Hand-over after the visit to the exhibit integrator

Our customer fits out science museums. For one gallery he wants a seated humanoid robot that really plays a small grand piano, on a lit pedestal that also houses its electronics. He expects to place ten a year, each at a different site.

**Music**
- 61 notes, C2 to C7, in chords of up to ten, soft to loud; any note six times a second.
- Sustain pedal worked too.
- Mechanical noise must not spoil quiet passages at 2 m.

**Show**
- Both hands travel along the keyboard with the tune.
- The head turns and nods, blinks, and moves its mouth and its long ears. A screen shows what its eyes see.

**The piano (museum's own)**
- Standard keyboard: white keys at 23.5 mm pitch, tops 783 mm above the floor, dip 10 mm, about 0.5 N to start down. Black keys stand 12 mm higher.
- Keybed underside at 660 mm. Small holes are allowed there, nothing visible.
- Pedal at 70 mm, travel 20 mm, up to 90 N.
- Later sites have key tops at 715 to 750 mm. Few parts should change.

**Site**
- Indoors, 8 hours a day, 300 days a year, visitors behind a barrier.
- Gaps that close between arm and trunk stay at 25 mm or more (ISO 13854, fingers).
- A stop within reach at pedestal and keyboard. Resetting must not start anything.
- Staff start and load tunes without opening the cabinet.
- 230 V, 800 W at most.
- Comes in through a door 1,000 mm wide; at most 220 kg without the piano. The floor may be drilled.

**Price**
- He can pay about €45,000 without the piano. Service is by his own fitters, with ordinary tools and spares he can buy.

## Design

**1. What the keys ask**

A white key dips 10 mm. With 9 mm of air above it, a finger must travel 19 mm, and six strokes a second leave 167 ms for each. The key starts at 0.5 N, so speed and reach matter more than force.

**2. A finger for every note**

Two travelling hands with five fingers each are the obvious layout. A two-octave jump is 14 × 23.5 = 329 mm. In 167 ms that takes 4 × 0.329 / 0.167² = 47 m/s², or 94 N for a 2 kg hand, and ten fingers still can't cover every chord. I fix 61 fingers over the keys, 36 white and 25 black. The arms then only have to look right.

**3. A short stroke made long**

A solenoid directly over each key would need all 19 mm of stroke, where its pull is weak, and would hide the keyboard. Each finger is instead a 4 mm aluminium lever on one ground 8 mm shaft, pushed up at its tail by a tubular solenoid with a 7 mm stroke.

- White: tip 82 mm ahead of the pivot, rod 28 mm behind. The tip drops 19 mm. Both arms shorten as it swings, so it ends with 45 × 27/67 = 18 N.
- Black: 126 and 47 mm. The tip drops 18.4 mm and ends with 45 × 47/119 = 18 N.
- As a white tip meets its key, the rod gives an estimated 13 N, so 13 × 28/76 = 4.8 N against 0.5 N.

Solenoids 19 mm across fit the 23.5 mm white pitch, but not with black ones between them. The black ones hang in a second tier, 60 mm lower.

Four brackets and eight saddles carry the shaft, with one wherever two white keys meet. Each loud finger loads it with 45 + 18 = 63 N. Without the saddle between the top B and C, the last span would be 117.5 mm with eight fingers. If all pushed at the middle, it would bend by 504 × 117.5³ / (48 × 206,000 × 201) = 0.41 mm. With it, no span is over 94 mm or has more than seven fingers, and the same sum gives 441 × 94³ / (48 × 206,000 × 201) = 0.18 mm. Acetal combs with 4.5 mm slots keep the levers apart. Felt caps, felt end washers, PTFE-lined bushes and 20 kHz coil drive keep the noise down.

**4. Keeping the fingers over the keys**

Robot and finger bank on one base would be 1,495 mm deep, too much for the door. The bank therefore gets its own stand: a 10 mm aluminium beam on two 25 mm stainless posts, cranked under the keybed.

Alone, the two posts give at best 2 × 3 × 193,000 × 19,175 / 837³ = 38 N/mm fore and aft. Eight loud notes, the most that the current limit allows, slide on felt at a friction of 0.25 and push with 8 × 18 × 0.25 = 36 N, so the tips would shift 1 mm. A steel stay from each post, with two pins in the keybed, ties the bank to the piano. Posts and stays suit one piano, and three 1 mm shims trim the height.

**5. Arms led by their wrists**

A driven shoulder would hold about 2.4 kg at 0.3 m, or 7 N m, with more geared axes behind it. The price rules that out. Shoulder and elbow run free on ball bearings, and each wrist rides on a miniature rail under the beam.

- Travel is 350 mm, 175 mm to each side of the shoulder. At either end shoulder and wrist are √(584² + 175² + 212²) = 645 mm apart, and the arm measures 657 mm straight.
- Arm and carriage weigh an estimated 3.1 kg. At 5 m/s² they need 16 N. A closed-loop stepper on a 20 mm pinion gives 27 N, and 0.55 / 0.010 = 55 N at peak.
- Knuckle, hub and arm covers are cut back toward the trunk to keep the 25 mm gap.

**6. A long nose on a small neck**

- *Nod:* the eye tubes put an estimated 1.4 N m on the axis, against the servo's 1.9 N m. Holding that all day would heat it, so an extension spring carries all but about 0.3 N m.
- *Turn:* two bearings carry the head, and an Oldham disc passes only torque. An estimated 0.04 kg m² at 8 rad/s² asks 0.3 N m of the servo's 0.65.
- *Ears:* an estimated 0.09 kg × 9.81 × 0.15 m = 0.13 N m of 0.65.
- *Mouth:* an estimated 0.07 kg × 9.81 × 0.07 m = 0.05 N m of 0.06, the tightest drive. The eyelids are lighter.

A low ear could strike the torso, so the head moves only while both ears stand 45° or more above their lowest. A camera looks through each pupil.

**7. Trunk, legs and pedestal**

A welded steel spine, 80 × 40 × 4 mm, carries hips, shoulders and neck; the nylon shells round it carry no load. The legs don't move in the show, so their joints have no drives. They adjust by 6° each way against a pin and are then clamped. The pedestal is mainly 6 mm plate, square tube and 2 mm sheet. Keeping heavy steel parts to pedestal, spine and stand holds the mass down.

**8. Pedal, power and stopping**

- A 76 mm solenoid on a floor bracket pushes the pedal: 150 N at the start of its stroke, 100 N held at the bottom.
- A 24 V 600 W supply feeds the solenoids and wrists, a 6 V 100 W one the servos.
- Three hoses run to the bank. Their connectors have 12, 9 and 17 poles and different keys, so they can't be swapped.
- Each wrist motor's cores, 1.5 mm thick, roll in a chain of 15 mm radius, ten times their size. Half the travel and the bend take 175 + 47 = 222 of its 230 mm.
- Two stop buttons cut all drives through a safety relay and contactor. Reset, start and Ethernet sit outside the locked door.

**Making ten a year**
- White covers and face: PA12 powder printing, painted. Moulds would never pay back.
- Joints: turned or milled 6061, polished because they show.
- Limb tubes: sawn stock.
- Fingers, 610 a year: laser-cut, then reamed for a pressed bush.
- Fingertips, 610 a year: nitrile rubber, enough to pay for a simple two-part mould.
- Pedestal and trunk frame: laser-cut, sawn and rolled steel, welded and painted.
- Bought: solenoids, servos, steppers, rails, bearings, supplies and safety parts.

**Assembly**
1. Weld and paint the pedestal; fit feet, backplate, door and black top.
2. Bolt on the spine; fit neck servo, coupling and neck, and lay the head's leads.
3. Close pelvis and torso, and pin each hip to its flange through holes drilled in both together; build the head.
4. Bolt on the legs. Press each arm bearing onto its bush, then into its tongue, so that no pressing force passes through the balls. Pin on the arms.
5. Build the bank on the bench, set it on its posts and push it up to the robot. Bolt on the wrists and connect the hoses.
6. Anchor the pedestal's feet, the stand and the pedal bracket, roll in the piano, drill through the stays, fit their pins and U-bolts.
7. Level each finger from below with a 3 mm hexagon key.

**Service**
- Ten turns of that key free a solenoid's rod, and the solenoid unscrews by itself.
- For one finger, a spare shaft pushes the old one along until the ends part there.
- With the U-bolts off, the piano rolls away.

**Check against the brief**
- *61 notes:* met.
- *Ten-note chords:* met at middle loudness, 10 × 1.2 = 12 A of the 16 A allowed. If all ten fall on one finger board (10 A), or the pedal is pulling in (11 A), they must be softer: 10 × 0.95 = 9.5 A. Missed at full loudness: at 2 A each only eight notes fit, and five on one board. The shaft stands ten loud fingers anywhere, but boards, fuses and the power hose's 13 A poles must be laid out for 10 × 2 = 20 A, perhaps all on one board. While the pedal pulls in, that is 20 − 11 = 9 A more than the supply can spare, and a larger one would break the 800 W, so capacitors ahead of the contactor must lend it for the 60 ms of a strike.
- *Key dip:* to be tested on the piano. Unloaded, white tips reach 19 − 9 = 10 mm and black ones 9.4 mm. The shaft's 0.18 mm in the worst chord costs a white tip 0.18 × (1 + 67/27) = 0.6 mm. Levelling the tips closer to the keys gains it back.
- *Six strokes a second:* speed to be tested, long repetitions missed. Six pulses of 60 ms a second heat a coil with 1.2² × 12 Ω × 0.36 = 6.2 W at middle loudness and up to 2² × 12 Ω × 0.36 = 17 W at full, against 4.8 W allowed, so long repetitions get softer. Cooler coils would be longer and need a taller bank: how long do the buyer's tunes repeat one note?
- *Soft to loud, noise:* to be tested.
- *Pedal, 90 N over 20 mm:* met, with 150 N at the start, where the solenoid is weakest, and 100 N held at the bottom.
- *Keybed:* met, with four 5 mm holes in its underside.
- *Hands:* missed in part. The forearms travel with the tune, but they end at their carriages, without hands. A printed hand must ride on each carriage, which can take 27 / 5 − 3.1 = 2.3 kg more; its room above the bank has to be worked out.
- *Head and eye view:* met for the head's moves. The screen isn't in the model yet: the Ethernet socket can feed one, but does the buyer bring it, or must I add it? The head waits while an ear hangs low. The mouth is to be tested, as its servo has little reserve.
- *Arm gaps:* drawn to 25 mm at the tightest, with nothing left for tolerances. The knuckles and covers must be cut back by what parts and joints can add up to; then to be gauged on the first unit.
- *Stops, reset, start and tunes from outside:* met, but for the pedestal's stop. It sits 470 mm above the floor, where ISO 13850 advises at least 600 mm, so it must move to a bracket above the black top.
- *Power:* not shown yet. Both supplies fully loaded take (600 + 100) / 0.9 = 778 W at an assumed efficiency of 90%, but under 700 / 800 = 87.5% they break the limit. Their data sheets must show more than that, or a more efficient pair goes in; then to be measured.
- *Door:* met with legs and arms off; the rest is about 840 mm deep, from the eyes to the door knob.
- *Mass:* 194 kg estimated, and 194 + 2 × 2.3 = 199 kg with the heaviest hands, met on those figures; to be weighed.
- *Running hours:* to be tested, the nod spring first.
- *Other pianos:* missed at full wrist travel. New posts and stays lower the bank, but with key tops at 715 mm the ends of the travel lie √(584² + 175² + 280²) = 671 mm from the shoulder, and the arm measures 657 mm. At 750 mm it is already stretched straight. Forearm tubes up to 671 + 12 − 657 = 26 mm longer must restore today's slack there, with rod ends that allow 17° of tilt, and the arm gaps need a new check.
- *Service:* met with hand tools and spares he can buy. Pressed-in bearings and bushes need a press, so I sell fingers, arms, shoulders and neck with theirs fitted, and the other made pieces as spares.
- *Price:* not costed. Passive arms, hobby servos, laser-cut fingers and printed covers serve it.
- *Weak spot:* the legs aren't seats, but the barrier won't stop a climbing child. By friction alone, the four M6 screws would hold each hip with about 4 × 8,000 × 0.15 × 0.030 = 144 N m, against 35 N m of leg weight. A person's 500 N on the knee would add 224 N m and slip it. Someone who steps on a toe brings 35 + 500 × 0.99 = 530 N m, as the feet hang clear of the floor. Four 5 mm spring pins therefore lock each hip to its flange. At about 8,700 N each in shear they hold 4 × 8,700 × 0.030 = 1,044 N m.

The model below doesn't have the hands, the raised stop, the wider arm gaps, the current for ten loud notes or the longer forearms yet. I won't release it before all but the forearms are in, the supplies' efficiency is known, the whole is costed and the buyer has answered about repeated notes and the screen; the rest can follow, with the tests on the first unit.

design.py (build123d, millimetres) builds the pieces and their assembly, and ends with product, the parts list, where each made piece names the folder of its shop programs. Its other words: bodies: what moves as one, the first standing still; joins: how the copies of a body hold; joints: a tree, each at 0 in the pose drawn; stops: copies that meet at the end of a range; loops: pins that close a linkage; couples: gears, screws, belts and cables; followers: pushed along until they touch; springs: their two ends; cables: drawn only; order: each copy with the way it comes from, and how far; show: about six seconds of the product at work; stands: false if it is held, hung or bolted down; mounted: what a wall, door or bench holds; yearly: how many are made in a year; spec: the ratings, loads, sizes and flows of such a product; drives: what moves each axis; tools: tool points with their payload. Part 1 of 6:

FILE: design.py
"""Seated piano robot: a bank of 61 solenoid fingers, two sliding wrists and an animated head, on a lit pedestal."""

import contextlib
import functools
import math
from bisect import bisect
from collections import defaultdict
from itertools import accumulate

from build123d import *


# The robot faces -x; its left side is -y; x = 0 lies under the shoulders.
UP, DOWN, BACK, FRONT, RIGHT, LEFT = (0, 0, 1), (0, 0, -1), (1, 0, 0), (-1, 0, 0), (0, 1, 0), (0, -1, 0)
SIDES = {"left": -1, "right": 1}
WALL = 2.5  # of the printed shells
EDGE, LEAD_IN = 0.5, 0.3  # chamfers on turned edges, and on milled bores
PITCH = {2: 0.4, 3: 0.5, 4: 0.7, 5: 0.8, 6: 1, 8: 1.25, 10: 1.5}  # ISO 261 coarse
CLEAR = {2: 2.4, 3: 3.4, 4: 4.5, 5: 5.5, 6: 6.6, 8: 9, 10: 11}  # ISO 273 medium
COUNTERBORE = {4: 8.5, 5: 9.5, 6: 11, 8: 15}
CAP_HEAD = {2: 3.8, 3: 5.5, 4: 7, 5: 8.5, 6: 10, 8: 13, 10: 16}  # ISO 4762
HEX_KEY = {2: 1.5, 3: 2.5, 4: 3, 5: 4, 6: 5, 8: 6, 10: 8}
SUNK_HEAD = 2.24  # ISO 10642, in thread diameters
BEARINGS = {6004: (20, 27, 42, 12), 6805: (25, 28.8, 37, 7), 6902: (15, 19.2, 28, 7)}  # bore, inner ring, outside, width
SEAT_PRESS, SHAFT_PRESS = 0.02, 0.01  # bearing seats N7 and k5
PILOT = {2.2: 1.7, 2.9: 2.3}  # for tapping screws in PA12
# Turned pieces are steps (diameter, length) stacked from z = 0: the outside, then the inside.
# Folded pieces are runs of straights and bends (angle, inner radius).
# Shells are rows (place along it, from, to across it, height of the half, fullness).

# Pedestal
PEDESTAL_X, PEDESTAL_R, PEDESTAL_FLAT, PEDESTAL_TOP = 195, 345, 380, 575
FLOOR_Z, FLOOR_T, DECK_T, SKIN_T = 85, 6, 6, 2  # thicknesses
TOP_T, TOP_R = 3, 335
TAPE_L, TAPE_W, TAPE_T, TAPE_YS, TAPE_XS = 360, 25, 1, (-450, -150, 150, 450), (-310, 310)  # lets the acrylic top grow on the steel deck
RIM_W, RIM_H, RIM_WALL, RIM_R = 20, 40, 2, 337
PLINTH_T, PLINTH_H, PLINTH_R = 3, 40, 325
DECK_Z = PEDESTAL_TOP - TOP_T - TAPE_T
FLOOR_TOP = FLOOR_Z + FLOOR_T
SKIN_H = DECK_Z - RIM_H - FLOOR_TOP
SKIN_MID = FLOOR_TOP + SKIN_H / 2
SKIN_SEAM = 20  # from the end of the front flat
SKIN_RUN = [PEDESTAL_FLAT - SKIN_SEAM, (180, PEDESTAL_R - SKIN_T), PEDESTAL_FLAT, (180, PEDESTAL_R - SKIN_T), SKIN_SEAM - 0.5]
TUBE, TUBE_WALL, TUBE_R = 40, 4, 6  # frame tube
POSTS = [(x, side * y) for x, y in ((60, 130), (400, 290), (-30, 330)) for side in (-1, 1)]
POST_H = DECK_Z - DECK_T - FLOOR_TOP
FEET = [(PEDESTAL_X + x, y) for x in (-230, 230) for y in (-220, 220)]
ANCHOR_CIRCLE, ANCHOR_WAY = 56, 20  # drill and driver reach each foot's two anchors through the floor plate
WELD_NUT_HOLE = 12.6  # DIN 929 M10
FAN_AT, FAN, FAN_T, FAN_HOLES = (PEDESTAL_X, 330), 120, 25, 105
VENT_L, VENT_W, VENT_PITCH, VENTS = 90, 7, 14, 8
DOOR_W, DOOR_H, DOOR_T, DOOR_Z, DOOR_LAP = 330, 360, 2, 320, 10
HINGE_Y, HINGE_D, HINGE_LEAF, HINGE_T = 171, 10, 18, 1.5
HINGE_SCREWS = [(12, z) for z in range(-150, 151, 100)]  # beside and along its axis
LOCK_Y, LOCK_D, LOCK_FLATS, LOCK_PLAY = -130, 19, 16, 0.5
INLET_Y, INLET_Z = 90, 114  # IEC 60320 C14 module
EARTH_SCREWS, DOOR_STUD, BACKPLATE_EARTH = [(450, y) for y in (130, 160, 40)], (120, -140), (24, 66)  # masked from paint
LIGHT_WAY = (PEDESTAL_X, -440)
LIGHT_GAP = 50  # between the light strip's ends
SOUND_Z, SOUND_ANGLE, SOUND_HOLE, SOUND_PITCH, SOUND_RINGS = 244, -2, 3, 8, 4  # round perforation in the left end
GROMMETS = {"Floor grommet": (12, 9, FLOOR_T), "Deck grommet": (25, 22, DECK_T), "Spine grommet": (20, 17, TUBE_WALL)}  # hole, bore and wall
STOP_Z, RESET_Z, START_Z, DATA_Z, STOP_D, KEY_NOTCH = 470, 400, 345, 280, 22, (3.4, 13)  # IEC 60947-5 panel holes
HOSE_YS, HOSE_Z, HOSE_D, SOCKET_D = (-100, 45, 95), 177, 28, 22
# Each hose has its own insert and key, so that it fits no other socket: poles, amperes, and the angle of the second key
HOSE_CODES = {"Power hose connector": (12, 13, 80), "Bus hose connector": (9, 7, 140), "Wrist hose connector": (17, 7, 250)}
PANEL_PLAY = 0.25  # round buttons and connectors
LABEL_H, LABEL_Z, LABEL_ANGLE, LABEL_SPAN, LABEL_T, LABEL_R = 48, 470, 9, 12, 1, PEDESTAL_R + 0.1
LABEL_RUN = [(LABEL_SPAN, LABEL_R)]
BACKPLATE_W, BACKPLATE_H, BACKPLATE_T, BACKPLATE_SCREWS = 300, 330, 4, 290
UNITS = {"Solenoid supply": (0, -98, 225, 124, 41), "Servo supply": (-52, 19, 129, 97, 30), "Computer": (68, 118, 110, 90, 35), "Contactor": (42.5, 19, 45, 80, 85),
         "Safety relay": (77.5, 19, 22.5, 96, 110), "Fuse terminals": (118, 19, 56, 72, 56)}  # place and size on the backplate
UNIT_HOLES = {"Solenoid supply": (150, 50, 4, 4), "Servo supply": (105, 77, 3, 2), "Computer": (75, 75, 4, 4)}  # pattern, thread, and how deep a screw may enter
DIN_AT, DIN_L, DIN_W, DIN_H, DIN_SCREWS = (83, 19), 130, 35, 7.5, [(-55, 0, 0), (19, 0, 0)]  # EN 60715 rail for the other units
CONTROL_AT, CONTROL_W, CONTROL_H = (-51, 118), 124, 84
CONTROL_PORTS = {"power": (44, -32), "bus": (-44, -33), "run": (-30, -33), "left": (-13, -33), "right": (9, -33), "usb": (-37, 40)}
SERVO_PORTS = {name: (-20 + 11 * k, 30) for k, name in enumerate(("left ear", "left eyelid", "mouth", "head turn", "head nod", "right eyelid", "right ear"))}
DRIVER_W, DRIVER_H, DRIVER_Z, CHANNEL_PITCH = 200, 70, 735, 10.5
DRIVER_PORTS = {"power": (-80, -28), "bus in": (-16, -28), "bus out": (16, -28)}
CHANNELS = sorted((side * (10 + k * CHANNEL_PITCH), 28) for side in (-1, 1) for k in range(8))
BOARD_T, BOARD_INSET, BOARD_HOLE, BOARD_LIFT = 1.6, 5, 3.2, 8

# Trunk
SPINE_X, SPINE_DEPTH, SPINE_TOP = -12, 80, 1084
SPINE_FOOT, SPINE_FOOT_T, SPINE_BOLTS, CABLE_WAY = (124, 170), 8, (92, 130), 31
HIP_X, HIP_Z, SHOULDER_Z = -25, 657, 1055
FLANGE_Y, FLANGE_D, FLANGE_T, FLANGE_BORE = 160, 106, 8, 32
STUB_L = FLANGE_Y - FLANGE_T - TUBE / 2
SPINE_L = SPINE_TOP - DECK_Z - SPINE_FOOT_T
SEAT_D, LIP_T, REBATE, CORD = 80, 3, 5, 2.5  # each seat bears on steel; round it an O-ring, squeezed 20%, holds the shell's lip
HIP_BOLTS, HIP_PIN_TURN, SHOULDER_BOLTS = 60, 30, 92  # the hip's spring pins stand between its screws, clear of the stub's weld
WAIST_X, WAIST_DEPTH, WAIST_W, WAIST_Z, WAIST_H = -36, 186, 220, 746, 28
PELVIS = [(576, -102, 66, 140, 3.2), (590, -118, 78, 154, 3.2), (620, -130, 90, 164, 3.2), (680, -137, 96, 168, 3.2),
          (722, -138, 96, 160, 3), (738, -136, 92, 149, 2.8), (WAIST_Z, -132, 85, 141, 2.7)]
TORSO = [(766, -134, 62, 116, 2.2), (786, -144, 73, 126, 2.3), (825, -147, 85, 133, 2.3), (880, -150, 103, 145, 2.3), (940, -151, 122, 156, 2.3),
         (1000, -143, 134, 162, 2.3), (1050, -125, 138, 161, 2.2), (1100, -96, 127, 147, 2.2), (1140, -68, 108, 118, 2.1), (1170, -44, 88, 86, 2), (1204, -12, 60, 46, 2)]
HIP_BOSS, HIP_RECESS = (76, 110, 176, 4), 138  # radius, from and to along y, blend
SHOULDER_BOSS, SHOULDER_BOSS_Z, SHOULDER_RECESS = (90, 90, 170, 24), 1043, 108
COLLAR_Z, COLLAR_SLOPE, COLLAR_T, COLLAR_X, COLLAR_HALF = 1167, 23, 3, -3.5, (72, 88)
BACK_SLIT_W, BACK_SLIT_Z = 12, (792, 1040)
GRILLE_W, GRILLE_SLOT, GRILLE_ZS = 60, 5, range(615, 666, 10)
TORSO_LEAN, TORSO_TURN = 42, 20  # as each half lies in the printer
LAP_W, LAP_T, LAP_PLAY, LAP_SCREW_Y = 10, 2, 0.5, 5.5  # the left half laps under the right one
# Each lap: on the front (1) or back (2) edge, its lowest and highest z, and the z of its screws
PELVIS_LAPS = [(1, (590, 728), (610, 715)), (2, (588, 608), (598,)), (2, (672, 726), (712,))]
TORSO_LAPS = [(1, (790, 1110), (805, 1090)), (2, (778, 791), (784,)), (2, (1044, 1145), (1056, 1125))]
PELVIS_PAST, TORSO_PAST = (1, -WALL), (-WALL, 1)  # how far the room inside runs past the lower and the upper end

# Neck
NECK_PLATE, NECK_PLATE_T, NECK_LIFT, NECK_BOLTS = (96, 72), 6, 25, 72
NECK_Z = SPINE_TOP + NECK_PLATE_T
NECK_HOUSING = [(84, 6), (46, 34)], [(37 - SEAT_PRESS, 10), (33, 23), (37 - SEAT_PRESS, 7)]  # the lower bore leaves room to spread the circlip
COUPLING_DISC, COUPLING_GAP = ([(32, 7)], []), 4.5  # Oldham disc between horn and shaft, and the shaft's end above the horn
GROOVE_W, GROOVE_H = 10, 3.7  # one in each of its faces, crossed
TENON_W, TENON_H, COUPLING_KEY_L = GROOVE_W - 0.04, 3, 24  # the key on the horn and the tenon on the shaft: 0.4 degrees of play in all
NECK_SHAFT = [(25 + SHAFT_PRESS, 43.5), (28, 84), (48, 8)], [(4, 8.5), (20, 127)]
NECK_GROOVE = 23.9, 5.2, 1.3  # DIN 471: diameter, place, width
NECK_D, NECK_TOP = 62, 1243
NOD_PLATE_D, NOD_PLATE_T, NOD_PLATE_BOLTS = 48, 6, 38
NOTCH_D, NOTCH_R, NOTCH_ANGLE, COLLAR_WINDOW = 12, 23, 30, (30, 52)  # the way of the head's leads, wide enough for their plugs
# Servos: case length, width, above and below the ears' underside, axis from the end, length over the ears,
# ear holes along and across, their diameter, horn's face, diameter, hole circle, thread and holes
SERVO = dict(length=40.4, width=20, up=10, down=26.7, axis=10.1, ears=54.5, along=49.5, across=(-5, 5), hole=4.4, face=17, horn=20, circle=14, thread=3, holes=4)
MICRO = dict(length=22.8, width=12.2, up=6.8, down=15.9, axis=6.1, ears=32.3, along=27.8, across=(0,), hole=2.3, face=15, horn=12.5, circle=9, thread=2, holes=2)
SERVO_EAR_T, HORN_T = 2.5, 4
NOD_CASE, NOD_BELOW, NOD_FACE, NOD_HORN, NOD_CIRCLE, NOD_FEET = (30, 48, 65), 50, 29, 30, 22, (14, 30)

# Head, about the nod axis
HEAD_Z, HEAD_DIP = 1303, 15
BARREL_R, BARREL_HALF, NECK_SLOT, BULKHEAD_T = 58, 138, 44, 4
EYE_R, EYE_Y, EYE_END, BEZEL_L, WINDOW_D, WINDOW_T = 56, 72, 254, 14, 48, 2
BRIDGE_L, BRIDGE_W, BRIDGE_H, CHIN_L, LID_SLOT = 215, 56, 48, 28, 5
LEAD_HOLE, LEAD_HOLE_AT, PLUG = 22, (34, -6), (24, 9, 7)  # in each bulkhead; a servo's plug
# The balance spring carries the nose's weight
BALANCE_D, BALANCE_WIRE, BALANCE_COILS, BALANCE_FREE = 12, 1.5, 26, 58.5
BALANCE_PIN, BALANCE_PIN_L = Vector(47, 0, 0).rotate(Axis.Y, -47), 70
BALANCE_POST_X, BALANCE_POST_D, BALANCE_EYE, BALANCE_EYE_Z = 27, 6, 3, 9
NOD_LOW, NOD_STOP_D, NOD_STOP_Z, NOD_PAD_T = -2, 10, -38, 3  # a bar in the head meets two rubber pads before the chin meets the collar
NOD_PAD_Y = 15  # the nod plate's front screw and its driver pass between them
CAMERA_X, CAMERA, CAMERA_HOLES, EYE_SCREW_X = -238, 32, 28, -247
APERTURE = 16  # the lens looks through the middle of the black pupil
LID_PIVOT, LID_GAP, LID_FROM, LID_L, LID_W, LID_OPEN, LUG_T = (-165, 0, 35), 1.5, 171, 100, 92, 18, 3
JAW_PIVOT, JAW_DRUM_R, JAW_HALF, JAW_CHEEK_R, JAW_CHEEK_T, JAW_L, JAW_H = (-82, 0, -88), 20, 52, 23, 5, 165, 10
LIP_Z, LIP_L, LIP_R, JAW_RIB = -90, 158, 33, 120
JAW_SLEEVE, MICRO_WALL = (3, 5, 8), 7
EAR_PLATE_Y, EAR_PLATE_T, EAR_PLATE_D, EAR_PLATE_BOLTS, EAR_BOSS_L = 127, 5, 110, 101, 12
EAR_R, EAR_W, EAR_WEB, DOME_NECK = BARREL_R, 24, 4, 2  # a knocked ear leans on the barrel's rim
DOME_SPIGOT, DOME_SCREW, DOME_SCREW_WAY = 9, 5, Vector(BACK).rotate(Axis.Z, 135)
EAR = [(12, -16, 53, 10, 2.6), (55, 3, 57, 10, 2.6), (85, 21, 57, 9, 2.4), (130, 26, 56, 8, 2.2), (245, 28, 54, 7, 2), (258, 31, 51, 6, 2), (265, 37, 45, 3, 2)]
EAR_LEAN = {"left": 162, "right": 9}  # back from upright
EAR_CLEAR = {"left ear": -45}  # the controller reads both ears' potentiometers, and moves the head only while they stand so far above their lowest

# Arms
SHOULDER_Y, UPPER_ARM, FOREARM = 240, 345, 312
WRIST_X, WRIST_Y, WRIST_Z, WRIST_IN, WRIST_OUT = -584, 278, 843, 65, 415
SHOULDER_HOUSING = [(SEAT_D, REBATE), (106, 25)], [(42 - SEAT_PRESS, 24), (34, 6)]
SHOULDER_HUB, HUB_LAND = ([(20 + SHAFT_PRESS, 28), (25, 7), (80, 10)], []), 3.5
HUB_Y, HUB_GROOVE = FLANGE_Y - 4, (19, 2.7, 1.3)  # DIN 471
CHEEK_R, CHEEK_T, CHEEK_H, CHEEK_BOLTS, FORK_GAP = 24, 18, 39, 24, 28
ARM_TUBE, ARM_WALL, SPIGOT_L, CROSS_PIN = 30, 4, 30, 5
GLUE_PLAY = 0.3
ARM_SPIGOT = ARM_TUBE - 2 * ARM_WALL - GLUE_PLAY
TONGUE_T, PIVOT_D, PIVOT_SEAT, CLEVIS_GAP, CLEVIS_W, CLEVIS_THROAT = 16, 12, 28 - SEAT_PRESS, 20, 38, 27  # two bearings 6902 in each tongue
PIVOT_LAND, PIVOT_PLAY, BUSH_SPIGOT = 25, 0.2, (15 + SHAFT_PRESS, 7.9)  # the shoulder between them; a collared bush is pressed into each
SHOULDER_BUSH, ELBOW_BUSH = (([(18, collar), BUSH_SPIGOT], [(PIVOT_D, collar + BUSH_SPIGOT[1])]) for collar in ((gap - TONGUE_T - PIVOT_PLAY) / 2 for gap in (FORK_GAP, CLEVIS_GAP)))
KNUCKLE = [(ARM_SPIGOT, SPIGOT_L), (72, 26), (50, 93)], []
ELBOW_TONGUE = [(ARM_SPIGOT, SPIGOT_L), (46, 81)], []
ELBOW_CLEVIS = [(ARM_SPIGOT, SPIGOT_L), (52, 74)], []
KNUCKLE_REACH, TONGUE_REACH, CLEVIS_REACH, FLAT_REACH = 94, 58, 48, 33  # from the pivot to the tube, and to the end of the flats
# On the side toward the trunk, knuckle, hub and arm shells are cut back, so that no gap closes to under 25 (ISO 13854, fingers)
RELIEF_FLOOR, RELIEF_RIM, RELIEF_RS = 5.5, 16, (12, 25)  # from the arm's axis: the hollow's floor and the collar's edge; its radii at the eye and at the collar
WRIST_PLUG = [(ARM_SPIGOT, SPIGOT_L), (ARM_TUBE, 16)], []
PLUG_AT = 262
PIN_HEAD, PIN_HEAD_T, PIN_PROUD = 30, 3, 0.3  # each pin is longer than its fork: the cap seats on the pin (5 N m), and clamps neither fork nor bearings
SHOULDER_PIN = [(PIN_HEAD, PIN_HEAD_T), (PIVOT_D - 0.02, FORK_GAP + 2 * CHEEK_T + PIN_PROUD)], []
ELBOW_PIN = [(PIN_HEAD, PIN_HEAD_T), (PIVOT_D - 0.02, CLEVIS_W + PIN_PROUD)], []
PIVOT_CAP = [(PIN_HEAD, PIN_HEAD_T)], [(CLEAR[6], PIN_HEAD_T)]
UPPER_ARM_SHELL, UPPER_ARM_GAP, UPPER_ARM_SCREWS = [(96, -19, 38, 39, 2.6), (114, -24, 39, 40, 2.6), (150, -39, 41, 42, 2.6), (220, -40, 40, 41, 2.6), (285, -35, 35, 36, 2.6)], 9, (140, 240)
FOREARM_SHELL, FOREARM_GAP, FOREARM_SCREWS = [(40, -41, 41, 39, 2.4), (110, -42, 42, 40, 2.4), (190, -39, 39, 37, 2.4), (248, -34, 34, 33, 2.4)], 0.6, (110, 215)
FOREARM_SLANT, BOSS_D, BOSS_SEAT = 50, 14, 4
FOREARM_SCREW_Y, FOREARM_BOSS = 20, 9.5
FOREARM_PIN_L = 40  # through the tube into both shells

# Legs
LEG_Y, THIGH, SHIN, THIGH_DIP, SHIN_DIP, FOOT_RISE = 235, 450, 576, 4.5, 53.5, 26
LEG_TUBE, LEG_WALL, LEG_SPIGOT_L, LEG_BOLTS = 40, 4, 50, (48, 28)
LEG_SPIGOT = LEG_TUBE - 2 * LEG_WALL - GLUE_PLAY
LEG_SWING, STOP_PIN, STOP_SLOT, STOP_DEEP = 6, 5, 6, 6  # each way; a pin in an arc slot ends it
HIP_D, HIP_BORE, HIP_T, HIP_NECK, HIP_STOP_R, HIP_CLAMP = 128, 100, 44, 78, 57, 86
KNEE_D, KNEE_BORE, KNEE_T, KNEE_NECK, KNEE_STOP_R, KNEE_CLAMP, KNEE_RECESS = 92, 60, 28, 56, 38, 44, 4
KNEE_DISH, KNEE_THREAD = (KNEE_BORE, 2), 14  # round recess with the ring of screw holes in the inner face
ANKLE_D, ANKLE_BORE, ANKLE_W, ANKLE_STOP_R = 72, 40, 72, 28
LINK_W, LINK_FILLET = 66, 12
CLAMP_GAP, COLLAR_LAND, KNEE_LAND = 0.4, 8, 29  # under the cap, and under the screws' heads
HIP_DRUM = [(SEAT_D, REBATE), (HIP_D, 48), (HIP_BORE - 0.1, HIP_T - CLAMP_GAP)], [(FLANGE_BORE, 12), (72, 41 + HIP_T - CLAMP_GAP)]
HIP_CAP = [(71.8, 3), (120, 10), (66, 8)], []
HIP_COLLAR = [(110, 28), (LEG_SPIGOT, LEG_SPIGOT_L)], []
KNEE_COLLAR = [(88, 20), (LEG_SPIGOT, LEG_SPIGOT_L)], []
SHIN_COLLAR = [(88, 20)], []
KNEE_CAP = [(KNEE_BORE - 0.1, KNEE_T + KNEE_RECESS - 1), (76, 6), (28, 4)], []
ANKLE_CHEEK_T, ANKLE_CHEEK_BASE, ANKLE_CHEEK_BOLTS, ANKLE_H, ANKLE_FROM_HEEL = 10, 100, 70, 88, 64
ANKLE_DRUM = [(ANKLE_BORE - 0.3, ANKLE_CHEEK_T - 1), (ANKLE_D, ANKLE_W), (ANKLE_BORE - 0.3, ANKLE_CHEEK_T - 1)], []
ANKLE_CAP = [(66, 5), (36, 3)], [(CLEAR[6], 8)]
ROD_D, ROD_PITCH, ROD_SOCKET, ROD_SHORT, ROD_LAND = 20, 36, 5, 20, 6
ROD_FROM = KNEE_NECK + SHIN_COLLAR[0][0][1] - ROD_SOCKET
ROD_L = SHIN - ROD_SHORT - ROD_FROM
THIGH_TUBE = HIP_NECK + HIP_COLLAR[0][0][1], THIGH - KNEE_NECK - KNEE_COLLAR[0][0][1]
UPPER_ARM_TUBE, FOREARM_TUBE = (KNUCKLE_REACH, UPPER_ARM - TONGUE_REACH), (CLEVIS_REACH, PLUG_AT)
SOLE_T, SOLE_W, SOLE_RUN = 8, 110, [64, (90, 16), 196, (50, 16), 92]
THIGH_SHELL, THIGH_GAP, THIGH_SCREWS = [(108, -56, 56, 54, 2.6), (180, -55, 55, 53, 2.6), (290, -51, 51, 48, 2.6), (372, -46, 46, 43, 2.6)], 11, (165, 315)
SHIN_SHELL, SHIN_GAP, SHIN_SCREWS = [(78, -49, 49, 52, 2.3), (135, -52, 52, 53, 2.3), (205, -48, 48, 49, 2.3), (265, -39, 39, 39, 2.2), (298, -41, 41, 40, 2.2)], 0.6, (115, 225)
KNEE_GUARD, GUARD_ROOT, GUARD_TIP = [(-75, -42, 42, 58, 2.3), (0, -47, 47, 56, 2.3)], 58, 22
CUFF_SEAM, CUFF_SEAM_W, CUFF_SEAM_H = 268, 2, 0.8  # groove round the shin, where its cuff begins

# Piano: a standard 88-key keyboard, played from C2 to C7
KEY_PITCH, WHITE_KEYS, FIRST_KEY, LAST_KEY = 23.5, 52, 9, 44
KEY_FRONT, BLACK_FRONT, KEY_BACK, KEY_Z, KEY_T, BLACK_RISE, BLACK_W, KEY_GAP = -802, -853, -1000, 783, 20, 12, 11, 1
SHARP_SHIFT = {"C": -2.3, "D": 2.3, "F": -3.4, "G": 0, "A": 3.4}  # of each sharp from the joint of its two white keys, as on a standard keyboard
PIANO_FRONT, PIANO_HALF, PIANO_TOP, PIANO_LID, CASE_Z, KEYBED_Z, KEYBED_BACK, FALL_X, FLAP_X = -783, 712, 940, 16, 705, 660, -1150, -940, -1185
PIANO_BENT_SIDE = [(-1600, -712), (-1830, -615), (-1925, -370), (-1850, -110), (-1640, 90), (-1490, 330), (-1400, 600), (-1200, 712)]
PIANO_LEGS, FERRULE_Z = [(-978, -662), (-978, 662), (-1815, -320)], 115
LID_HINGE_XS = (-1560, -1310)
LYRE_X, PEDAL_PITCH, PEDAL_TIP, PEDAL_Z, PEDAL_STROKE = -1070, 100, -888, 70, 20
PUSHER_X, PUSHER_T, PUSHER_W, PUSHER_RUN = -905, 8, 80, [55, (90, 10), 86, (-90, 10), 85]
PUSHER_REACH, PUSHER_ANCHORS, PUSHER_D, PUSHER_L, PUSHER_NOSE = 45, [(20, -22), (20, 22)], 76, 120, 15
PUSHER_CUSHION, PUSHER_SENSOR = (9, 33, 3), (40, 14)  # felt washer at each end of its stroke; position sensor on its back

# Stand and finger bank
BEAM_X, BEAM_Y, BEAM_Z, BEAM_T = (-702, -612), (-482, 520), 848, 10
STAND_YS, STAND_X, STAND_FOOT_X, STAND_CRANK_Z, STAND_D, STAND_R = (-462, 500), -650, -885, 577, 25, 38
STAND_SHIMS = 3  # the posts are cut for the piano that goes with the robot; shims of 1 mm then set the fingertips 9 above its keys
STAND_TOP = BEAM_Z - STAND_SHIMS
TIES = [(STAND_FOOT_X, 120), (STAND_FOOT_X, 480), (STAND_X, 680)]  # on the treble post
FLOOR_DISC, FLOOR_DISC_BOLTS, STAND_FOOT_Z = ([(96, 8), (40, 12)], [(CLEAR[10], 20)]), 70, 8  # the post stands in a socket
STAY_X, STAY_T, STAY_W, STAY_Z = -820, 6, 60, STAND_CRANK_Z - 28  # braces each post to the keybed, and keeps the fingers over their keys
STAY_RUN, STAY_PINS, STAY_PIN_L, U_BOLT = [KEYBED_Z - STAY_Z - 2 * STAY_T, (90, STAY_T), 44], [(26, -18), (26, 18)], 30, 6
STOP_PLATE_X, STOP_PLATE_Z, STOP_PLATE_W, STOP_PLATE_T, STOP_PLATE_BOLTS = -686, 810, 44, 3, 18  # stop button under the beam's treble end
PIVOT_X, PIVOT_Z, SHAFT_BORE, SHAFT_D = -760, 845, 8, 7.98  # H7 on f7
BUSH_D, BUSH_L, BUSH_PRESS = 10, 8, 0.04  # ISO 3547 wrapped bush
FINGER_T, FINGER_H, FINGER_HUB, FINGER_TAIL, FINGER_SLOPE = 4, 12, 8, 56, 40
WHITE_TIP, BLACK_TIP = (82, 47), (126, 35)  # ahead of and below the pivot
TIP_D, TIP_L, TANG_H = 10, 42, 5
FELT_T = 1  # the tip slides 9 along a white key: a felt cap keeps the friction near 0.25
SOLENOID_D, SOLENOID_L, STROKE, NOSE_D, NOSE_PITCH, NOSE_L, PUSH_ROD = 19, 50, 7, 8, 1, 8, 3
SOLENOID_HEX, PLUNGER_SOCKET = (14, 5), 3  # flats and height of its foot; hexagon socket in the plunger's foot
PUSH_TIP, TIP_FORK, TIP_PILOT = (6, 10, 5), (FINGER_T + 0.8, 1.4, 4), 2.4  # width, height and thread in use of the rod's tip; its fork's gap, cheeks and height
WHITE_X, BLACK_X = -732, -713
UPPER_BAR_X, UPPER_BAR_Z, UPPER_BAR_T = (-778, -708), 812, 10
LOWER_BAR_X, LOWER_BAR_Z, LOWER_BAR_T = (-721, -701), 752, 15  # behind the upper solenoids, so that each unscrews by itself once its rod is out of the tip
PILLAR_X, PILLAR_D, PILLAR_WALL, PILLAR_KEYS, BAR_SCREW_XS = -714, 10, 2, (12, 23, 30, 40), (-771, -749)
PILLAR_L = UPPER_BAR_Z - LOWER_BAR_Z - LOWER_BAR_T
SPRING_X, SPRING_D, SPRING_WIRE, SPRING_SEAT, SPRING_FREE, SPRING_COILS = -772, 7, 0.5, 7.5, 28, 13  # 0.18 N/mm
# One spring at two fitted lengths, 0.89 and 1.43 N: it lifts a white finger with 3.2 times, a black one with 1.7 times its nose's weight
WHITE_SPRING_L, BLACK_SPRING_L = 23, 20
TAIL_Z = PIVOT_Z - FINGER_H / 2
BRACKET_KEYS, BRACKET_T, BRACKET_BACK, BRACKET_LOW, BRACKET_SCREW_X = (9, 19, 33, 45), 10, -680, 800, -691
SADDLE_KEYS, SADDLE_W = (12, 16, 23, 26, 30, 37, 40, 44), 16  # carry the shaft wherever two white keys meet
COMB_T, COMB_Z, COMB_FLOOR, COMB_PLAY = 3, (809, 858), 828, 0.5  # one comb an octave
COMB_ROOM, COMB_SCREW_KEYS, COMB_SCREW_Z = 1, (1.2, 5.8), 815  # beside each bracket, for the acetal to grow
APRON_Z, APRON_T, APRON_SCREWS, APRON_WINDOW_Z, APRON_WINDOW = 680, 4, (808, 826), 777, (190, 12)
RELAY, RELAY_Z, RELAY_HOLES, RELAY_BASE = (57.5, 44, 23), 817, 47.6, 3.5  # the pedal's proportional driver, in a relay's case
CLIP_X, CLIP_Y, CLIP_REACH, MOTOR_CABLE = WRIST_X + 8, 62, 11, 5  # grip for the motor's cable on the carriage
STOP_CLIPS = [(y, APRON_Z + 6) for y in (165, 430)]  # grips for the stop button's cable
PEDAL_CLIPS = [(y, RELAY_Z - CLIP_REACH) for y in (110, 300, 420)]  # grips for the pedal's leads
HOSE_BRACKET_RUN, HOSE_BRACKET_W, HOSE_BRACKET_Z, HOSE_BRACKET_BOLTS, HOSE_REACH = [26, (90, 4), 50], 260, 696, 200, 27
RAIL_X, RAIL_PITCH, RAIL_HOLES, RAIL_H, BLOCK_L, BLOCK_HOLES = -645, 40, 10, 16, 42, (25, 20)  # miniature rail 15
RAIL_L, RAIL_Y = WRIST_OUT - WRIST_IN + BLOCK_L, (WRIST_OUT + WRIST_IN) / 2
BUFFER_D, BUFFER_H = 12, 15
BUFFER_YS = RAIL_Y - (RAIL_L + BUFFER_D) / 2, RAIL_Y + (RAIL_L + BUFFER_D) / 2
SENSOR, SENSOR_X, SENSOR_Y = (8, 23), RAIL_X - 21, 48  # home sensor beside each rail's inner end: section, length, and its screw's place
RACK_X, RACK_W, RACK_H, RACK_L, RACK_SCREWS, PINION_D = -613, 11, 12, 960, range(-450, 451, 180), 20  # module 1, on the pitch line
CARRIAGE_T, MOTOR, MOTOR_L, MOTOR_HOLES, MOTOR_PILOT, MOTOR_OFFSET = 5, 42, 62, 31, 22, 50  # NEMA 17
MOTOR_X = RACK_X + PINION_D / 2
CARRIAGE_Z = BEAM_Z - RAIL_H
FLAG, FLAG_SCREWS = (8, 7, (-10, 18)), (5, 13)  # steel target on each carriage, 1 under the sensor's face: width, height, ends and screws along the travel
# Each wrist motor's cores roll in a micro cable chain under the rail, which lies on a shelf and is fixed at the middle of the travel
CHAIN_W, CHAIN_H, CHAIN_R, CHAIN_L, CHAIN_END, CHAIN_WALL, CHAIN_SCREWS = 11, 8, 15, 230, 18, 2, (-4, 4)
SHELF_T, SHELF_RUN, SHELF_Y, SHELF_L, SHELF_SCREWS, SHELF_CLIPS = 1.5, [10, (90, 1.5), 36], 160, 236, [(4, y) for y in (-100, 100)], [(15.5, y) for y in (-60, 60)]
SHELF_TOP = CARRIAGE_Z - CARRIAGE_T - CHAIN_H - 2 * CHAIN_R + SHELF_RUN[1][1] + SHELF_RUN[0]


def key_edge(number):
    """The bass edge of that white key, counted from A0."""
    return KEY_PITCH * (number - WHITE_KEYS / 2)


def letter(number):
    return "ABCDEFG"[number % 7]


def has_sharp(number):
    return letter(number) in SHARP_SHIFT and 0 <= number < WHITE_KEYS - 1


def sharp_middle(number):
    return round(key_edge(number + 1) + SHARP_SHIFT[letter(number)], 1)


PLAYED = range(FIRST_KEY, LAST_KEY + 1)
WHITE_YS = [key_edge(k + 0.5) for k in PLAYED]
BLACK_YS = [sharp_middle(k) for k in PLAYED[:-1] if has_sharp(k)]
OCTAVES = PLAYED[:-1:7]
COMB_SCREW_YS = [key_edge(first + k) for first in OCTAVES for k in COMB_SCREW_KEYS]
BRACKET_YS, SADDLE_YS, PILLAR_YS = ([key_edge(k) for k in keys] for keys in (BRACKET_KEYS, SADDLE_KEYS, PILLAR_KEYS))
BANK_Y = BRACKET_YS[0] - BRACKET_T / 2, BRACKET_YS[-1] + BRACKET_T / 2
DRIVER_YS = [key_edge(FIRST_KEY + 4.5 + 9 * k) for k in range(4)]


# Features: each works on the part that is being built
def at(origin=(0, 0, 0), along=UP, across=None):
    """A place with its z along one direction and its x along the other."""
    across = across or (BACK if abs(Vector(along).X) < 1e-6 else Vector(RIGHT).cross(Vector(along)))
    return Plane(origin, across, along).location


def ring(diameter, count, z=0, start=0):
    turns = [math.radians(start + 360 * k / count) for k in range(count)]
    return [(diameter / 2 * math.cos(a), diameter / 2 * math.sin(a), z) for a in turns]


def corners(width, depth, z=0, x=0, y=0):
    return [(x + i * width / 2, y + j * depth / 2, z) for i in (-1, 1) for j in (-1, 1)]


def height(steps):
    return sum(length for _, length in steps[0])


def block(xs, ys, zs, mode=Mode.ADD):
    with Locations(tuple(sum(span) / 2 for span in (xs, ys, zs))):
        Box(*(abs(b - a) for a, b in (xs, ys, zs)), mode=mode)


def boss(diameter, spots, along, length, mode=Mode.ADD):
    with Locations(*[at(spot, along) for spot in spots]):
        Cylinder(diameter / 2, length, align=(Align.CENTER, Align.CENTER, Align.MIN), mode=mode)


def drill(diameter, spots, along, depth):
    boss(diameter, spots, along, depth, Mode.SUBTRACT)


def seat_bore(diameter, spot, along, depth):
    """A through bore with a lead-in at each end."""
    drill(diameter, [spot], along, depth)
    with Locations(at(spot, along), at(Vector(spot) + Vector(along) * depth, -Vector(along))):
        Cone(diameter / 2 + LEAD_IN, diameter / 2 - LEAD_IN, 2 * LEAD_IN, align=(Align.CENTER, Align.CENTER, Align.MIN), mode=Mode.SUBTRACT)


def tap(thread, spots, along, depth):
    """Blind threads; the core hole goes three pitches deeper."""
    drill(thread, spots, along, depth)
    drill(round(thread - PITCH[thread] + 0.01, 1), spots, along, depth + 3 * PITCH[thread])


def counterbore(thread, spots, along, sink, depth):
    drill(CLEAR[thread], spots, along, depth)
    drill(COUNTERBORE[thread], spots, along, sink)


def countersink(thread, spots, along, depth):
    rim = SUNK_HEAD * thread / 2
    drill(CLEAR[thread], spots, along, depth)
    with Locations(*[at(spot, along) for spot in spots]):
        Cone(rim, thread / 2, rim - thread / 2, align=(Align.CENTER, Align.CENTER, Align.MIN), mode=Mode.SUBTRACT)


def hexagon(flats, z0, z1, mode=Mode.ADD):
    with BuildSketch(Plane.XY.offset(z0)) as face:
        RegularPolygon(flats / 2, 6, major_radius=False)
    extrude(face.sketch, z1 - z0, mode=mode)


def contour(steps, way=1):
    """Points (radius, z) along steps, with their free edges chamfered. way: 1 outside, -1 inside."""
    points, z = [], 0
    for k, (diameter, length) in enumerate(steps):
        r = diameter / 2
        free = [not 0 <= n < len(steps) or way * (diameter - steps[n][0]) > 0 for n in (k - 1, k + 1)]
        points += [(r - way * EDGE, z), (r, z + EDGE)] if free[0] else [(r, z)]
        z += length
        points += [(r, z - EDGE), (r - way * EDGE, z)] if free[1] else [(r, z)]
    return points


def turn(steps, ball_end=False, groove=None):
    """A turned body; its last step may end in a half ball."""
    outside, top = contour(steps[0]), height(steps)
    inside = contour(steps[1], -1) or [(0, 0), (0, top)]
    with BuildSketch(Plane.XZ) as half:
        with BuildLine():
            if ball_end:
                r = steps[0][-1][0] / 2
                Polyline((0, top), (0, 0), *outside[:-2], (r, top - r))
                CenterArc((0, top - r), r, 0, 90)
            else:
                Polyline(*outside, *inside[::-1], close=True)
        make_face()
        if groove:
            with Locations((groove[0] / 2, groove[1])):
                Rectangle(2, groove[2], align=Align.MIN, mode=Mode.SUBTRACT)
    revolve(half.sketch, Axis.Z)


def spin(points, place=Location(), blend=0):
    """Revolves an outline (radius, z) about the z of that place; blend rounds its last corner but one."""
    plane = Plane(place)
    with BuildSketch(Plane(plane.origin, plane.x_dir, -plane.y_dir)) as half:
        Polygon(*points, align=None)
        if blend:
            fillet(half.vertices().sort_by_distance((*points[-2], 0))[0], blend)
    revolve(half.sketch, Axis(plane.origin, plane.z_dir))


def stations(run, thickness):
    """Where each straight and bend of a run begins, and where the last ends: x along it, the sheet's underside on z = 0."""
    places = [Location()]
    for leg in run:
        if isinstance(leg, tuple):
            centre = leg[1] + thickness if leg[0] > 0 else -leg[1]
            places.append(places[-1] * Pos(0, 0, centre) * Rot(0, -leg[0], 0) * Pos(0, 0, -centre))
        else:
            places.append(places[-1] * Pos(leg, 0, 0))
    return places


def fold(run, thickness, width):
    for leg, place in zip(run, stations(run, thickness)):
        with BuildSketch(Plane(place * Plane.YZ.location)) as edge:
            Rectangle(width, thickness, align=(Align.CENTER, Align.MIN))
        if isinstance(leg, tuple):
            centre = place * Pos(0, 0, leg[1] + thickness if leg[0] > 0 else -leg[1])
            revolve(edge.sketch, Axis(centre.position, LEFT if leg[0] > 0 else RIGHT), abs(leg[0]))
        else:
            extrude(edge.sketch, leg)


def arch(x, y0, y1, high, fullness, base=0):
    """Half of a superellipse across x, as a spline through evenly spaced points."""
    turns = [k * math.pi / 400 for k in range(401)]
    power = lambda v: math.copysign(abs(round(v, 12)) ** (2 / fullness), v)
    fine = [Vector(x, (y0 + y1) / 2 + (y1 - y0) / 2 * power(math.cos(t)), base + (high - base) * power(math.sin(t))) for t in turns]
    run = [0, *accumulate((b - a).length for a, b in zip(fine, fine[1:]))]
    spots = [(bisect(run, s := run[-1] * k / 12) - 1, s) for k in range(1, 12)]
    points = [fine[0], *(fine[i] + (fine[i + 1] - fine[i]) * ((s - run[i]) / (run[i + 1] - run[i])) for i, s in spots), fine[-1]]
    ways = [Vector(0, 0, math.copysign(run[-1] / 12, way * high)) for way in (1, -1)]
    return Edge.make_spline(points, ways, parameters=list(range(13)), scale=False)


def even(rows, count=20):
    """Rows at even steps, on curves that pass through the given ones without overshooting."""
    steps = [math.hypot(b[0] - a[0], max(abs(v - u) for u, v in zip(a[1:4], b[1:4]))) for a, b in zip(rows, rows[1:])]
    rates = [[(v - u) / h for u, v in zip(a, b)] for a, b, h in zip(rows, rows[1:], steps)]
    slopes = [rates[0], *([2 * p * q / (p + q) if p * q > 0 else 0 for p, q in zip(a, b)] for a, b in zip(rates, rates[1:])), rates[-1]]
    out = []
    for i in range(count):
        s, k = i * sum(steps) / (count - 1), 0
        while k < len(steps) - 1 and s > steps[k]:
            s, k = s - steps[k], k + 1
        t, h = s / steps[k], steps[k]
        out.append([(1 + 2 * t) * (1 - t) ** 2 * a + t * (1 - t) ** 2 * h * p + t * t * (3 - 2 * t) * b + t * t * (t - 1) * h * q
                    for a, b, p, q in zip(rows[k], rows[k + 1], slopes[k], slopes[k + 1])])
    return out


def inner_rows(rows, wall, past):
    """The rows of the room inside a wall, which runs past each end by so much."""
    near = [(rows[max(k - 1, 0)], rows[min(k + 1, len(rows) - 1)]) for k in range(len(rows))]
    inset = [[wall * math.hypot(1, (b[i] - a[i]) / (b[0] - a[0])) for i in (1, 2, 3)] for a, b in near]
    rows = [[r[0], r[1] + w[0], r[2] - w[1], r[3] - w[2], r[4]] for r, w in zip(rows, inset)]
    for end, inner, reach in ((0, 1, past[0]), (-1, -2, past[1])):
        share = reach / abs(rows[end][0] - rows[inner][0])
        rows[end] = [a + (a - b) * share for a, b in zip(rows[end], rows[inner])]
    return rows


def half_body(rows, plane=Plane.XY, wall=0, past=(0, 0)):
    """The smooth half body through rows, or with wall the room inside it."""
    arches = [arch(*row, base=-1 if wall else 0) for row in even(inner_rows(rows, wall, past))]
    return Solid.make_loft([plane * Wire([edge, Edge.make_line(edge @ 1, edge @ 0)]) for edge in arches])


# Pedestal
def make_floor_plate():
    with BuildPart() as plate:
        with BuildSketch():
            with Locations((PEDESTAL_X, 0)):
                SlotCenterToCenter(PEDESTAL_FLAT, 2 * PEDESTAL_R, rotation=90)
            with Locations(FAN_AT, (FAN_AT[0], -FAN_AT[1])), GridLocations(1, VENT_PITCH, 1, VENTS):
                SlotOverall(VENT_L, VENT_W, mode=Mode.SUBTRACT)
        extrude(amount=FLOOR_T)
        drill(WELD_NUT_HOLE, [(*foot, 0) for foot in FEET], UP, FLOOR_T)
        drill(ANCHOR_WAY, [Vector(foot) + spot for foot in FEET for spot in ring(ANCHOR_CIRCLE, 2, start=90)], UP, FLOOR_T)
        drill(4, corners(FAN_HOLES, FAN_HOLES, 0, *FAN_AT) + EARTH_SCREWS, UP, FLOOR_T)
        drill(GROMMETS["Floor grommet"][0], [LIGHT_WAY], UP, FLOOR_T)
    return plate.part


def make_deck():
    with BuildPart() as deck:
        with BuildSketch(), Locations((PEDESTAL_X, 0)):
            SlotCenterToCenter(PEDESTAL_FLAT, 2 * RIM_R - RIM_W - 0.4, rotation=90)
        extrude(amount=DECK_T)
        drill(WELD_NUT_HOLE, corners(*SPINE_BOLTS, x=SPINE_X), UP, DECK_T)
        drill(GROMMETS["Deck grommet"][0], [(SPINE_X, 0, 0)], UP, DECK_T)
    return deck.part


def make_black_top():
    with BuildPart() as top:
        with BuildSketch():
            with Locations((PEDESTAL_X, 0)):
                SlotCenterToCenter(PEDESTAL_FLAT, 2 * TOP_R, rotation=90)
            with Locations((SPINE_X, 0)):
                RectangleRounded(SPINE_FOOT[0] + 3, SPINE_FOOT[1] + 3, 11, mode=Mode.SUBTRACT)
        extrude(amount=TOP_T)
    return top.part


def box_tube(depth, length):
    with BuildSketch() as section:
        RectangleRounded(depth, TUBE, TUBE_R)
        RectangleRounded(depth - 2 * TUBE_WALL, TUBE - 2 * TUBE_WALL, TUBE_R - TUBE_WALL, mode=Mode.SUBTRACT)
    extrude(section.sketch, length)


def make_pedestal_post():
    with BuildPart() as post:
        box_tube(TUBE, POST_H)
        drill(4, [(TUBE / 2, 0, DOOR_Z - FLOOR_TOP + k * BACKPLATE_SCREWS / 2) for k in (-1, 1)], FRONT, TUBE_WALL)
    return post.part


def half_hoop(radius, width, tall, wall=0):
    """A section bent round one end of the pedestal."""
    with BuildSketch(Plane.XZ.offset(-PEDESTAL_FLAT / 2)) as section, Locations((radius, 0)):
        Rectangle(width, tall)
        if wall:
            Rectangle(width - 2 * wall, tall - 2 * wall, mode=Mode.SUBTRACT)
    extrude(section.sketch, PEDESTAL_FLAT / 2)
    mirror(about=Plane.YZ)
    revolve(section.sketch, Axis((0, PEDESTAL_FLAT / 2, 0), UP), 180)


def make_rim_half():
    with BuildPart() as rim:
        half_hoop(RIM_R, RIM_W, RIM_H, RIM_WALL)
    return rim.part


def make_plinth_half():
    with BuildPart() as plinth:
        half_hoop(PLINTH_R, PLINTH_T, PLINTH_H)
    return plinth.part


# Each hole of the perforation: degrees round the left end, and below the wall's middle
SOUND_HOLES = [(90 + SOUND_ANGLE + math.degrees(u / PEDESTAL_R), SKIN_MID - SOUND_Z + v) for k in range(SOUND_RINGS + 1) for u, v, _ in ring(2 * k * SOUND_PITCH, 6 * k or 1)]


def button_holes():
    """In the middle of the wall's right end; y points down."""
    with BuildSketch() as holes:
        with Locations(*[(0, SKIN_MID - z) for z in (STOP_Z, RESET_Z, START_Z, DATA_Z)]):
            Circle(STOP_D / 2 + PANEL_PLAY)
        with Locations(*[(0, SKIN_MID - z) for z in (RESET_Z, START_Z, DATA_Z)]):
            Rectangle(*KEY_NOTCH, align=(Align.CENTER, Align.MIN))
    return holes.sketch

def make_pedestal_wall():
    """Runs from its seam along the front, round the left end, along the back and round the right end."""
    front, left, back, end = stations(SKIN_RUN, SKIN_T)[:4]
    buttons = button_holes()
    with BuildPart() as wall:
        fold(SKIN_RUN, SKIN_T, SKIN_H)
        with BuildSketch(Plane(front)), Locations(*[(PEDESTAL_FLAT / 2 - SKIN_SEAM - y, SKIN_MID - HOSE_Z) for y in HOSE_YS]):
            Circle(SOCKET_D / 2 + PANEL_PLAY)
        with BuildSketch(Plane(back)):
            with Locations((PEDESTAL_FLAT / 2, SKIN_MID - DOOR_Z)):
                RectangleRounded(DOOR_W - 2 * DOOR_LAP, DOOR_H - 2 * DOOR_LAP, 5)
            with Locations((PEDESTAL_FLAT / 2 + INLET_Y, SKIN_MID - INLET_Z)):
                Rectangle(IEC_CUT_H, IEC_CUT_W)
            with Locations(*[(PEDESTAL_FLAT / 2 + HINGE_Y + y, SKIN_MID - DOOR_Z - z) for y, z in HINGE_SCREWS]):
                Circle(PILOT[2.9] / 2)
        with BuildSketch(Plane(end * at((PEDESTAL_R, 0, PEDESTAL_R), FRONT))):
            add(buttons)
        with BuildSketch(*[Plane(left * Pos(0, y, PEDESTAL_R) * Rot(0, -angle, 0) * Pos(0, 0, -PEDESTAL_R)) for angle, y in SOUND_HOLES]):
            Circle(SOUND_HOLE / 2)
        extrude(amount=2 * SKIN_T, both=True, mode=Mode.SUBTRACT)
    return wall.part


def make_door():
    with BuildPart() as door:
        with BuildSketch():
            RectangleRounded(DOOR_W, DOOR_H, 6)
        extrude(amount=DOOR_T)
        with BuildSketch(), Locations((LOCK_Y, 0)):
            Circle(LOCK_D / 2 + PANEL_PLAY)
            Rectangle(LOCK_FLATS + 2 * PANEL_PLAY, 2 * LOCK_D, mode=Mode.INTERSECT)
        extrude(amount=DOOR_T, mode=Mode.SUBTRACT)
    return door.part


def make_type_plate():
    with BuildPart() as plate:
        fold(LABEL_RUN, LABEL_T, LABEL_H)
    return plate.part


def unit_holes(name, z=0):
    return corners(*UNIT_HOLES[name][:2], z)


def board_holes(width, tall, z=0, x=0, y=0):
    middle = corners(0, tall - 2 * BOARD_INSET, z, x, y)[:2] if width > 150 else []
    return corners(width - 2 * BOARD_INSET, tall - 2 * BOARD_INSET, z, x, y) + middle


def make_backplate():
    with BuildPart() as plate:
        with BuildSketch():
            RectangleRounded(BACKPLATE_W, BACKPLATE_H, 5)
        extrude(amount=BACKPLATE_T)
        drill(CLEAR[4] + 1, corners(2 * POSTS[1][1], BACKPLATE_SCREWS), UP, BACKPLATE_T)
        for name, (width, tall, size, _) in UNIT_HOLES.items():
            drill(CLEAR[size], corners(width, tall, 0, *UNITS[name][:2]), UP, BACKPLATE_T)
        drill(4, [Vector(DIN_AT) + spot for spot in DIN_SCREWS] + [BACKPLATE_EARTH], UP, BACKPLATE_T)
        drill(3, board_holes(CONTROL_W, CONTROL_H, 0, *CONTROL_AT), UP, BACKPLATE_T)
    return plate.part


# Trunk
def make_spine_foot():
    with BuildPart() as foot:
        with BuildSketch():
            RectangleRounded(*SPINE_FOOT, 10)
            Circle(CABLE_WAY / 2, mode=Mode.SUBTRACT)
        extrude(amount=SPINE_FOOT_T)
        drill(CLEAR[10], corners(*SPINE_BOLTS), UP, SPINE_FOOT_T)
    return foot.part


SPINE_PORT = 50  # cable outlet below the top


def make_spine():
    with BuildPart() as spine:
        box_tube(SPINE_DEPTH, SPINE_L)
        drill(GROMMETS["Spine grommet"][0], [(SPINE_DEPTH / 2, 0, SPINE_L - SPINE_PORT)], FRONT, TUBE_WALL)
    return spine.part


def make_cross_stub():
    with BuildPart() as stub:
        box_tube(TUBE, STUB_L)
    return stub.part


def make_joint_flange():
    with BuildPart() as flange:
        with BuildSketch():
            Circle(FLANGE_D / 2)
            Circle(FLANGE_BORE / 2, mode=Mode.SUBTRACT)
        extrude(amount=FLANGE_T)
        drill(6, ring(HIP_BOLTS, 4), UP, FLANGE_T)
        drill(STOP_PIN, ring(HIP_BOLTS, 4, start=HIP_PIN_TURN), UP, FLANGE_T)
        drill(5, ring(SHOULDER_BOLTS, 6), UP, FLANGE_T)
    return flange.part


TRUNK_PLANE = Plane((0, 0, 0), UP, RIGHT)
COLLAR_PLANE = Plane(Pos(0, 0, COLLAR_Z) * Rot(0, -COLLAR_SLOPE, 0))


def trunk_shell(rows, past, swell, swell_at, joint_at, recess):
    """The right half of a trunk shell, with a swelling round its joint and a recess whose floor is the clamped lip."""
    radius, start, end, blend = swell
    outline = lambda inset: [(0, start - inset), (radius - inset, start - inset), (radius - inset, end - inset), (0, end - inset)]
    with BuildPart(mode=Mode.PRIVATE) as room:
        add(half_body(rows, TRUNK_PLANE, WALL, past))
        spin(outline(WALL), at(swell_at, RIGHT, DOWN), blend - WALL)
        drill(recess + 2 * WALL, [Vector(joint_at) + (0, FLANGE_Y, 0)], RIGHT, 30)
    add(half_body(rows, TRUNK_PLANE))
    spin(outline(0), at(swell_at, RIGHT, DOWN), blend)
    add(room.part, mode=Mode.SUBTRACT)
    drill(recess, [Vector(joint_at) + (0, FLANGE_Y + LIP_T, 0)], RIGHT, 30)
    drill(SEAT_D + 0.6, [Vector(joint_at) + (0, FLANGE_Y, 0)], RIGHT, LIP_T)


def seam_points(rows, edge, zs):
    """Points (x, z) of the trunk's front or back line, near these heights."""
    fine = even(rows, 800)
    return [Vector(row[edge], row[0]) for z in zs for row in [min(fine, key=lambda row: abs(row[0] - z))]]


def seam_screws(rows, laps):
    """Where the seam's screws enter the skin, with z outward."""
    places = []
    for edge, _, zs in laps:
        for z in zs:
            below, spot, above = seam_points(rows, edge, (z - 2, z, z + 2))
            out = (above - below).normalized().rotate(Axis.Z, 90 if edge == 1 else -90)
            places.append(at((spot.X, LAP_SCREW_Y, spot.Y), (out.X, 0, out.Y)))
    return places


def seam_laps(rows, past, laps):
    """The strips by which a left half reaches under the right one, with a boss for each screw."""
    face = WALL + LAP_PLAY
    for edge, (low, high), _ in laps:
        count = 3 + (high - low) // 20
        zs = [low + (high - low) * k / count for k in range(count + 1)]
        for depth, reach in ((WALL / 2, LAP_W / 2), (face, -LAP_W)):
            outer, inner = (seam_points(inner_rows(rows, wall, past), edge, zs) for wall in (depth, face + LAP_T + (reach > 0)))
            with BuildSketch(Plane.XZ) as strip:
                with BuildLine():
                    Spline(*outer)
                    Spline(*inner)
                    Line(outer[0], inner[0])
                    Line(outer[-1], inner[-1])
                make_face()
            extrude(strip.sketch, reach, dir=LEFT)
    for place in map(Plane, seam_screws(rows, laps)):
        boss(8, [place.offset(-face - LAP_T / 2).origin], -place.z_dir, 8)
        drill(PILOT[2.9], [place.origin], -place.z_dir, face + LAP_T + 8)


def seam_holes(rows, laps):
    for place in map(Plane, seam_screws(rows, laps)):
        drill(3.2, [place.offset(1).origin], -place.z_dir, 5)
        drill(6.5, [place.offset(1).origin], -place.z_dir, 1.5)


@functools.cache
def pelvis_half():
    with BuildPart() as shell:
        trunk_shell(PELVIS, PELVIS_PAST, HIP_BOSS, (HIP_X, 0, HIP_Z), (HIP_X, 0, HIP_Z), HIP_RECESS)
        with BuildSketch(Plane.XY.offset(WAIST_Z)), Locations((SPINE_X, 0)):
            Rectangle(SPINE_DEPTH + 2 * LAP_PLAY, TUBE + 4 * LAP_PLAY)  # the top forks round the spine, which keeps the shell from turning
        extrude(amount=2 * WALL, both=True, mode=Mode.SUBTRACT)
        with BuildSketch(Plane.YZ.offset(70)), Locations(*[(0, z) for z in GRILLE_ZS]):
            SlotOverall(GRILLE_W, GRILLE_SLOT)
        extrude(amount=40, mode=Mode.SUBTRACT)
    return shell.part


def make_right_pelvis_shell():
    half = pelvis_half()
    with BuildPart() as shell:
        add(half)
        seam_holes(PELVIS, PELVIS_LAPS)
    return shell.part


def make_left_pelvis_shell():
    half = pelvis_half()
    with BuildPart() as shell:
        mirror(half, Plane.XZ)
        seam_laps(PELVIS, PELVIS_PAST, PELVIS_LAPS)
    return shell.part


def torso_pose(side):
    return Rot(0, 0, side * TORSO_TURN) * Rot(side * TORSO_LEAN, 0, 0) * Pos(0, 0, -SHOULDER_Z)


@functools.cache
def torso_half():
    with BuildPart() as shell:
        trunk_shell(TORSO, TORSO_PAST, SHOULDER_BOSS, (0, 0, SHOULDER_BOSS_Z), (0, 0, SHOULDER_Z), SHOULDER_RECESS)
        split(bisect_by=COLLAR_PLANE, keep=Keep.BOTTOM)
        with BuildSketch(Plane.XY.offset(TORSO[0][0])), Locations((WAIST_X, 0)):
            Ellipse(WAIST_DEPTH / 2 + 0.4, WAIST_W / 2 + 0.4)
        extrude(amount=WALL + 0.5, both=True, mode=Mode.SUBTRACT)
        block((70, 150), (-1, BACK_SLIT_W / 2), BACK_SLIT_Z, Mode.SUBTRACT)
        drill(CLEAR[5] + 0.5, [(x, FLANGE_Y, SHOULDER_Z + z) for x, z, _ in ring(SHOULDER_BOLTS, 6)], RIGHT, LIP_T)
    return shell.part


def make_right_torso_shell():
    half = torso_half()
    with BuildPart() as shell:
        add(half)
        seam_holes(TORSO, TORSO_LAPS)
    with BuildPart() as laid:
        add(torso_pose(1) * shell.part)
    return laid.part


def make_left_torso_shell():
    half = torso_half()
    with BuildPart() as shell:
        mirror(half, Plane.XZ)
        seam_laps(TORSO, TORSO_PAST, TORSO_LAPS)
    with BuildPart() as laid:
        add(torso_pose(-1) * shell.part)
    return laid.part


def make_waist_band():
    with BuildPart() as band:
        for inset, tall in ((WALL, WAIST_H), (10, WALL)):
            with BuildSketch():
                Ellipse(WAIST_DEPTH / 2, WAIST_W / 2)
                Ellipse(WAIST_DEPTH / 2 - inset, WAIST_W / 2 - inset, mode=Mode.SUBTRACT)
            extrude(amount=tall)
        split(bisect_by=Plane.XZ, keep=Keep.BOTTOM)
    return band.part


# Neck
def ear_holes(servo, z=0):
    middle = servo["axis"] - servo["length"] / 2
    return [(middle + k * servo["along"] / 2, y, z) for k in (-1, 1) for y in servo["across"]]


def horn_holes(servo, z=0):
    return ring(servo["circle"], servo["holes"], z)


def servo_seat(servo, place, hole, depth):
    """The window and screw holes for a servo whose ears lie at that place."""
    with BuildSketch(Plane(place)) as window:
        with Locations((servo["axis"] - servo["length"] / 2, 0)):
            Rectangle(servo["length"] + 0.6, servo["width"] + 0.6)
        with Locations(*ear_holes(servo)):
            Circle(hole / 2)
    extrude(window.sketch, -depth, mode=Mode.SUBTRACT)


def make_neck_plate():
    with BuildPart() as plate:
        with BuildSketch(), Locations((SPINE_X, 0)):
            RectangleRounded(*NECK_PLATE, 6)
        extrude(amount=NECK_PLATE_T)
        servo_seat(SERVO, Pos(0, 0, NECK_PLATE_T), 4, NECK_PLATE_T)
        drill(4, ring(NECK_BOLTS, 4, start=45), UP, NECK_PLATE_T)
    return plate.part


def make_neck_housing():
    with BuildPart() as housing:
        turn(NECK_HOUSING)
        drill(CLEAR[4], ring(NECK_BOLTS, 4, start=45), UP, NECK_HOUSING[0][0][1])
    return housing.part


def make_coupling_key():
    with BuildPart() as key:
        block((-COUPLING_KEY_L / 2, COUPLING_KEY_L / 2), (-TENON_W / 2, TENON_W / 2), (0, TENON_H))
        countersink(3, horn_holes(SERVO, TENON_H)[::2], DOWN, TENON_H)
    return key.part
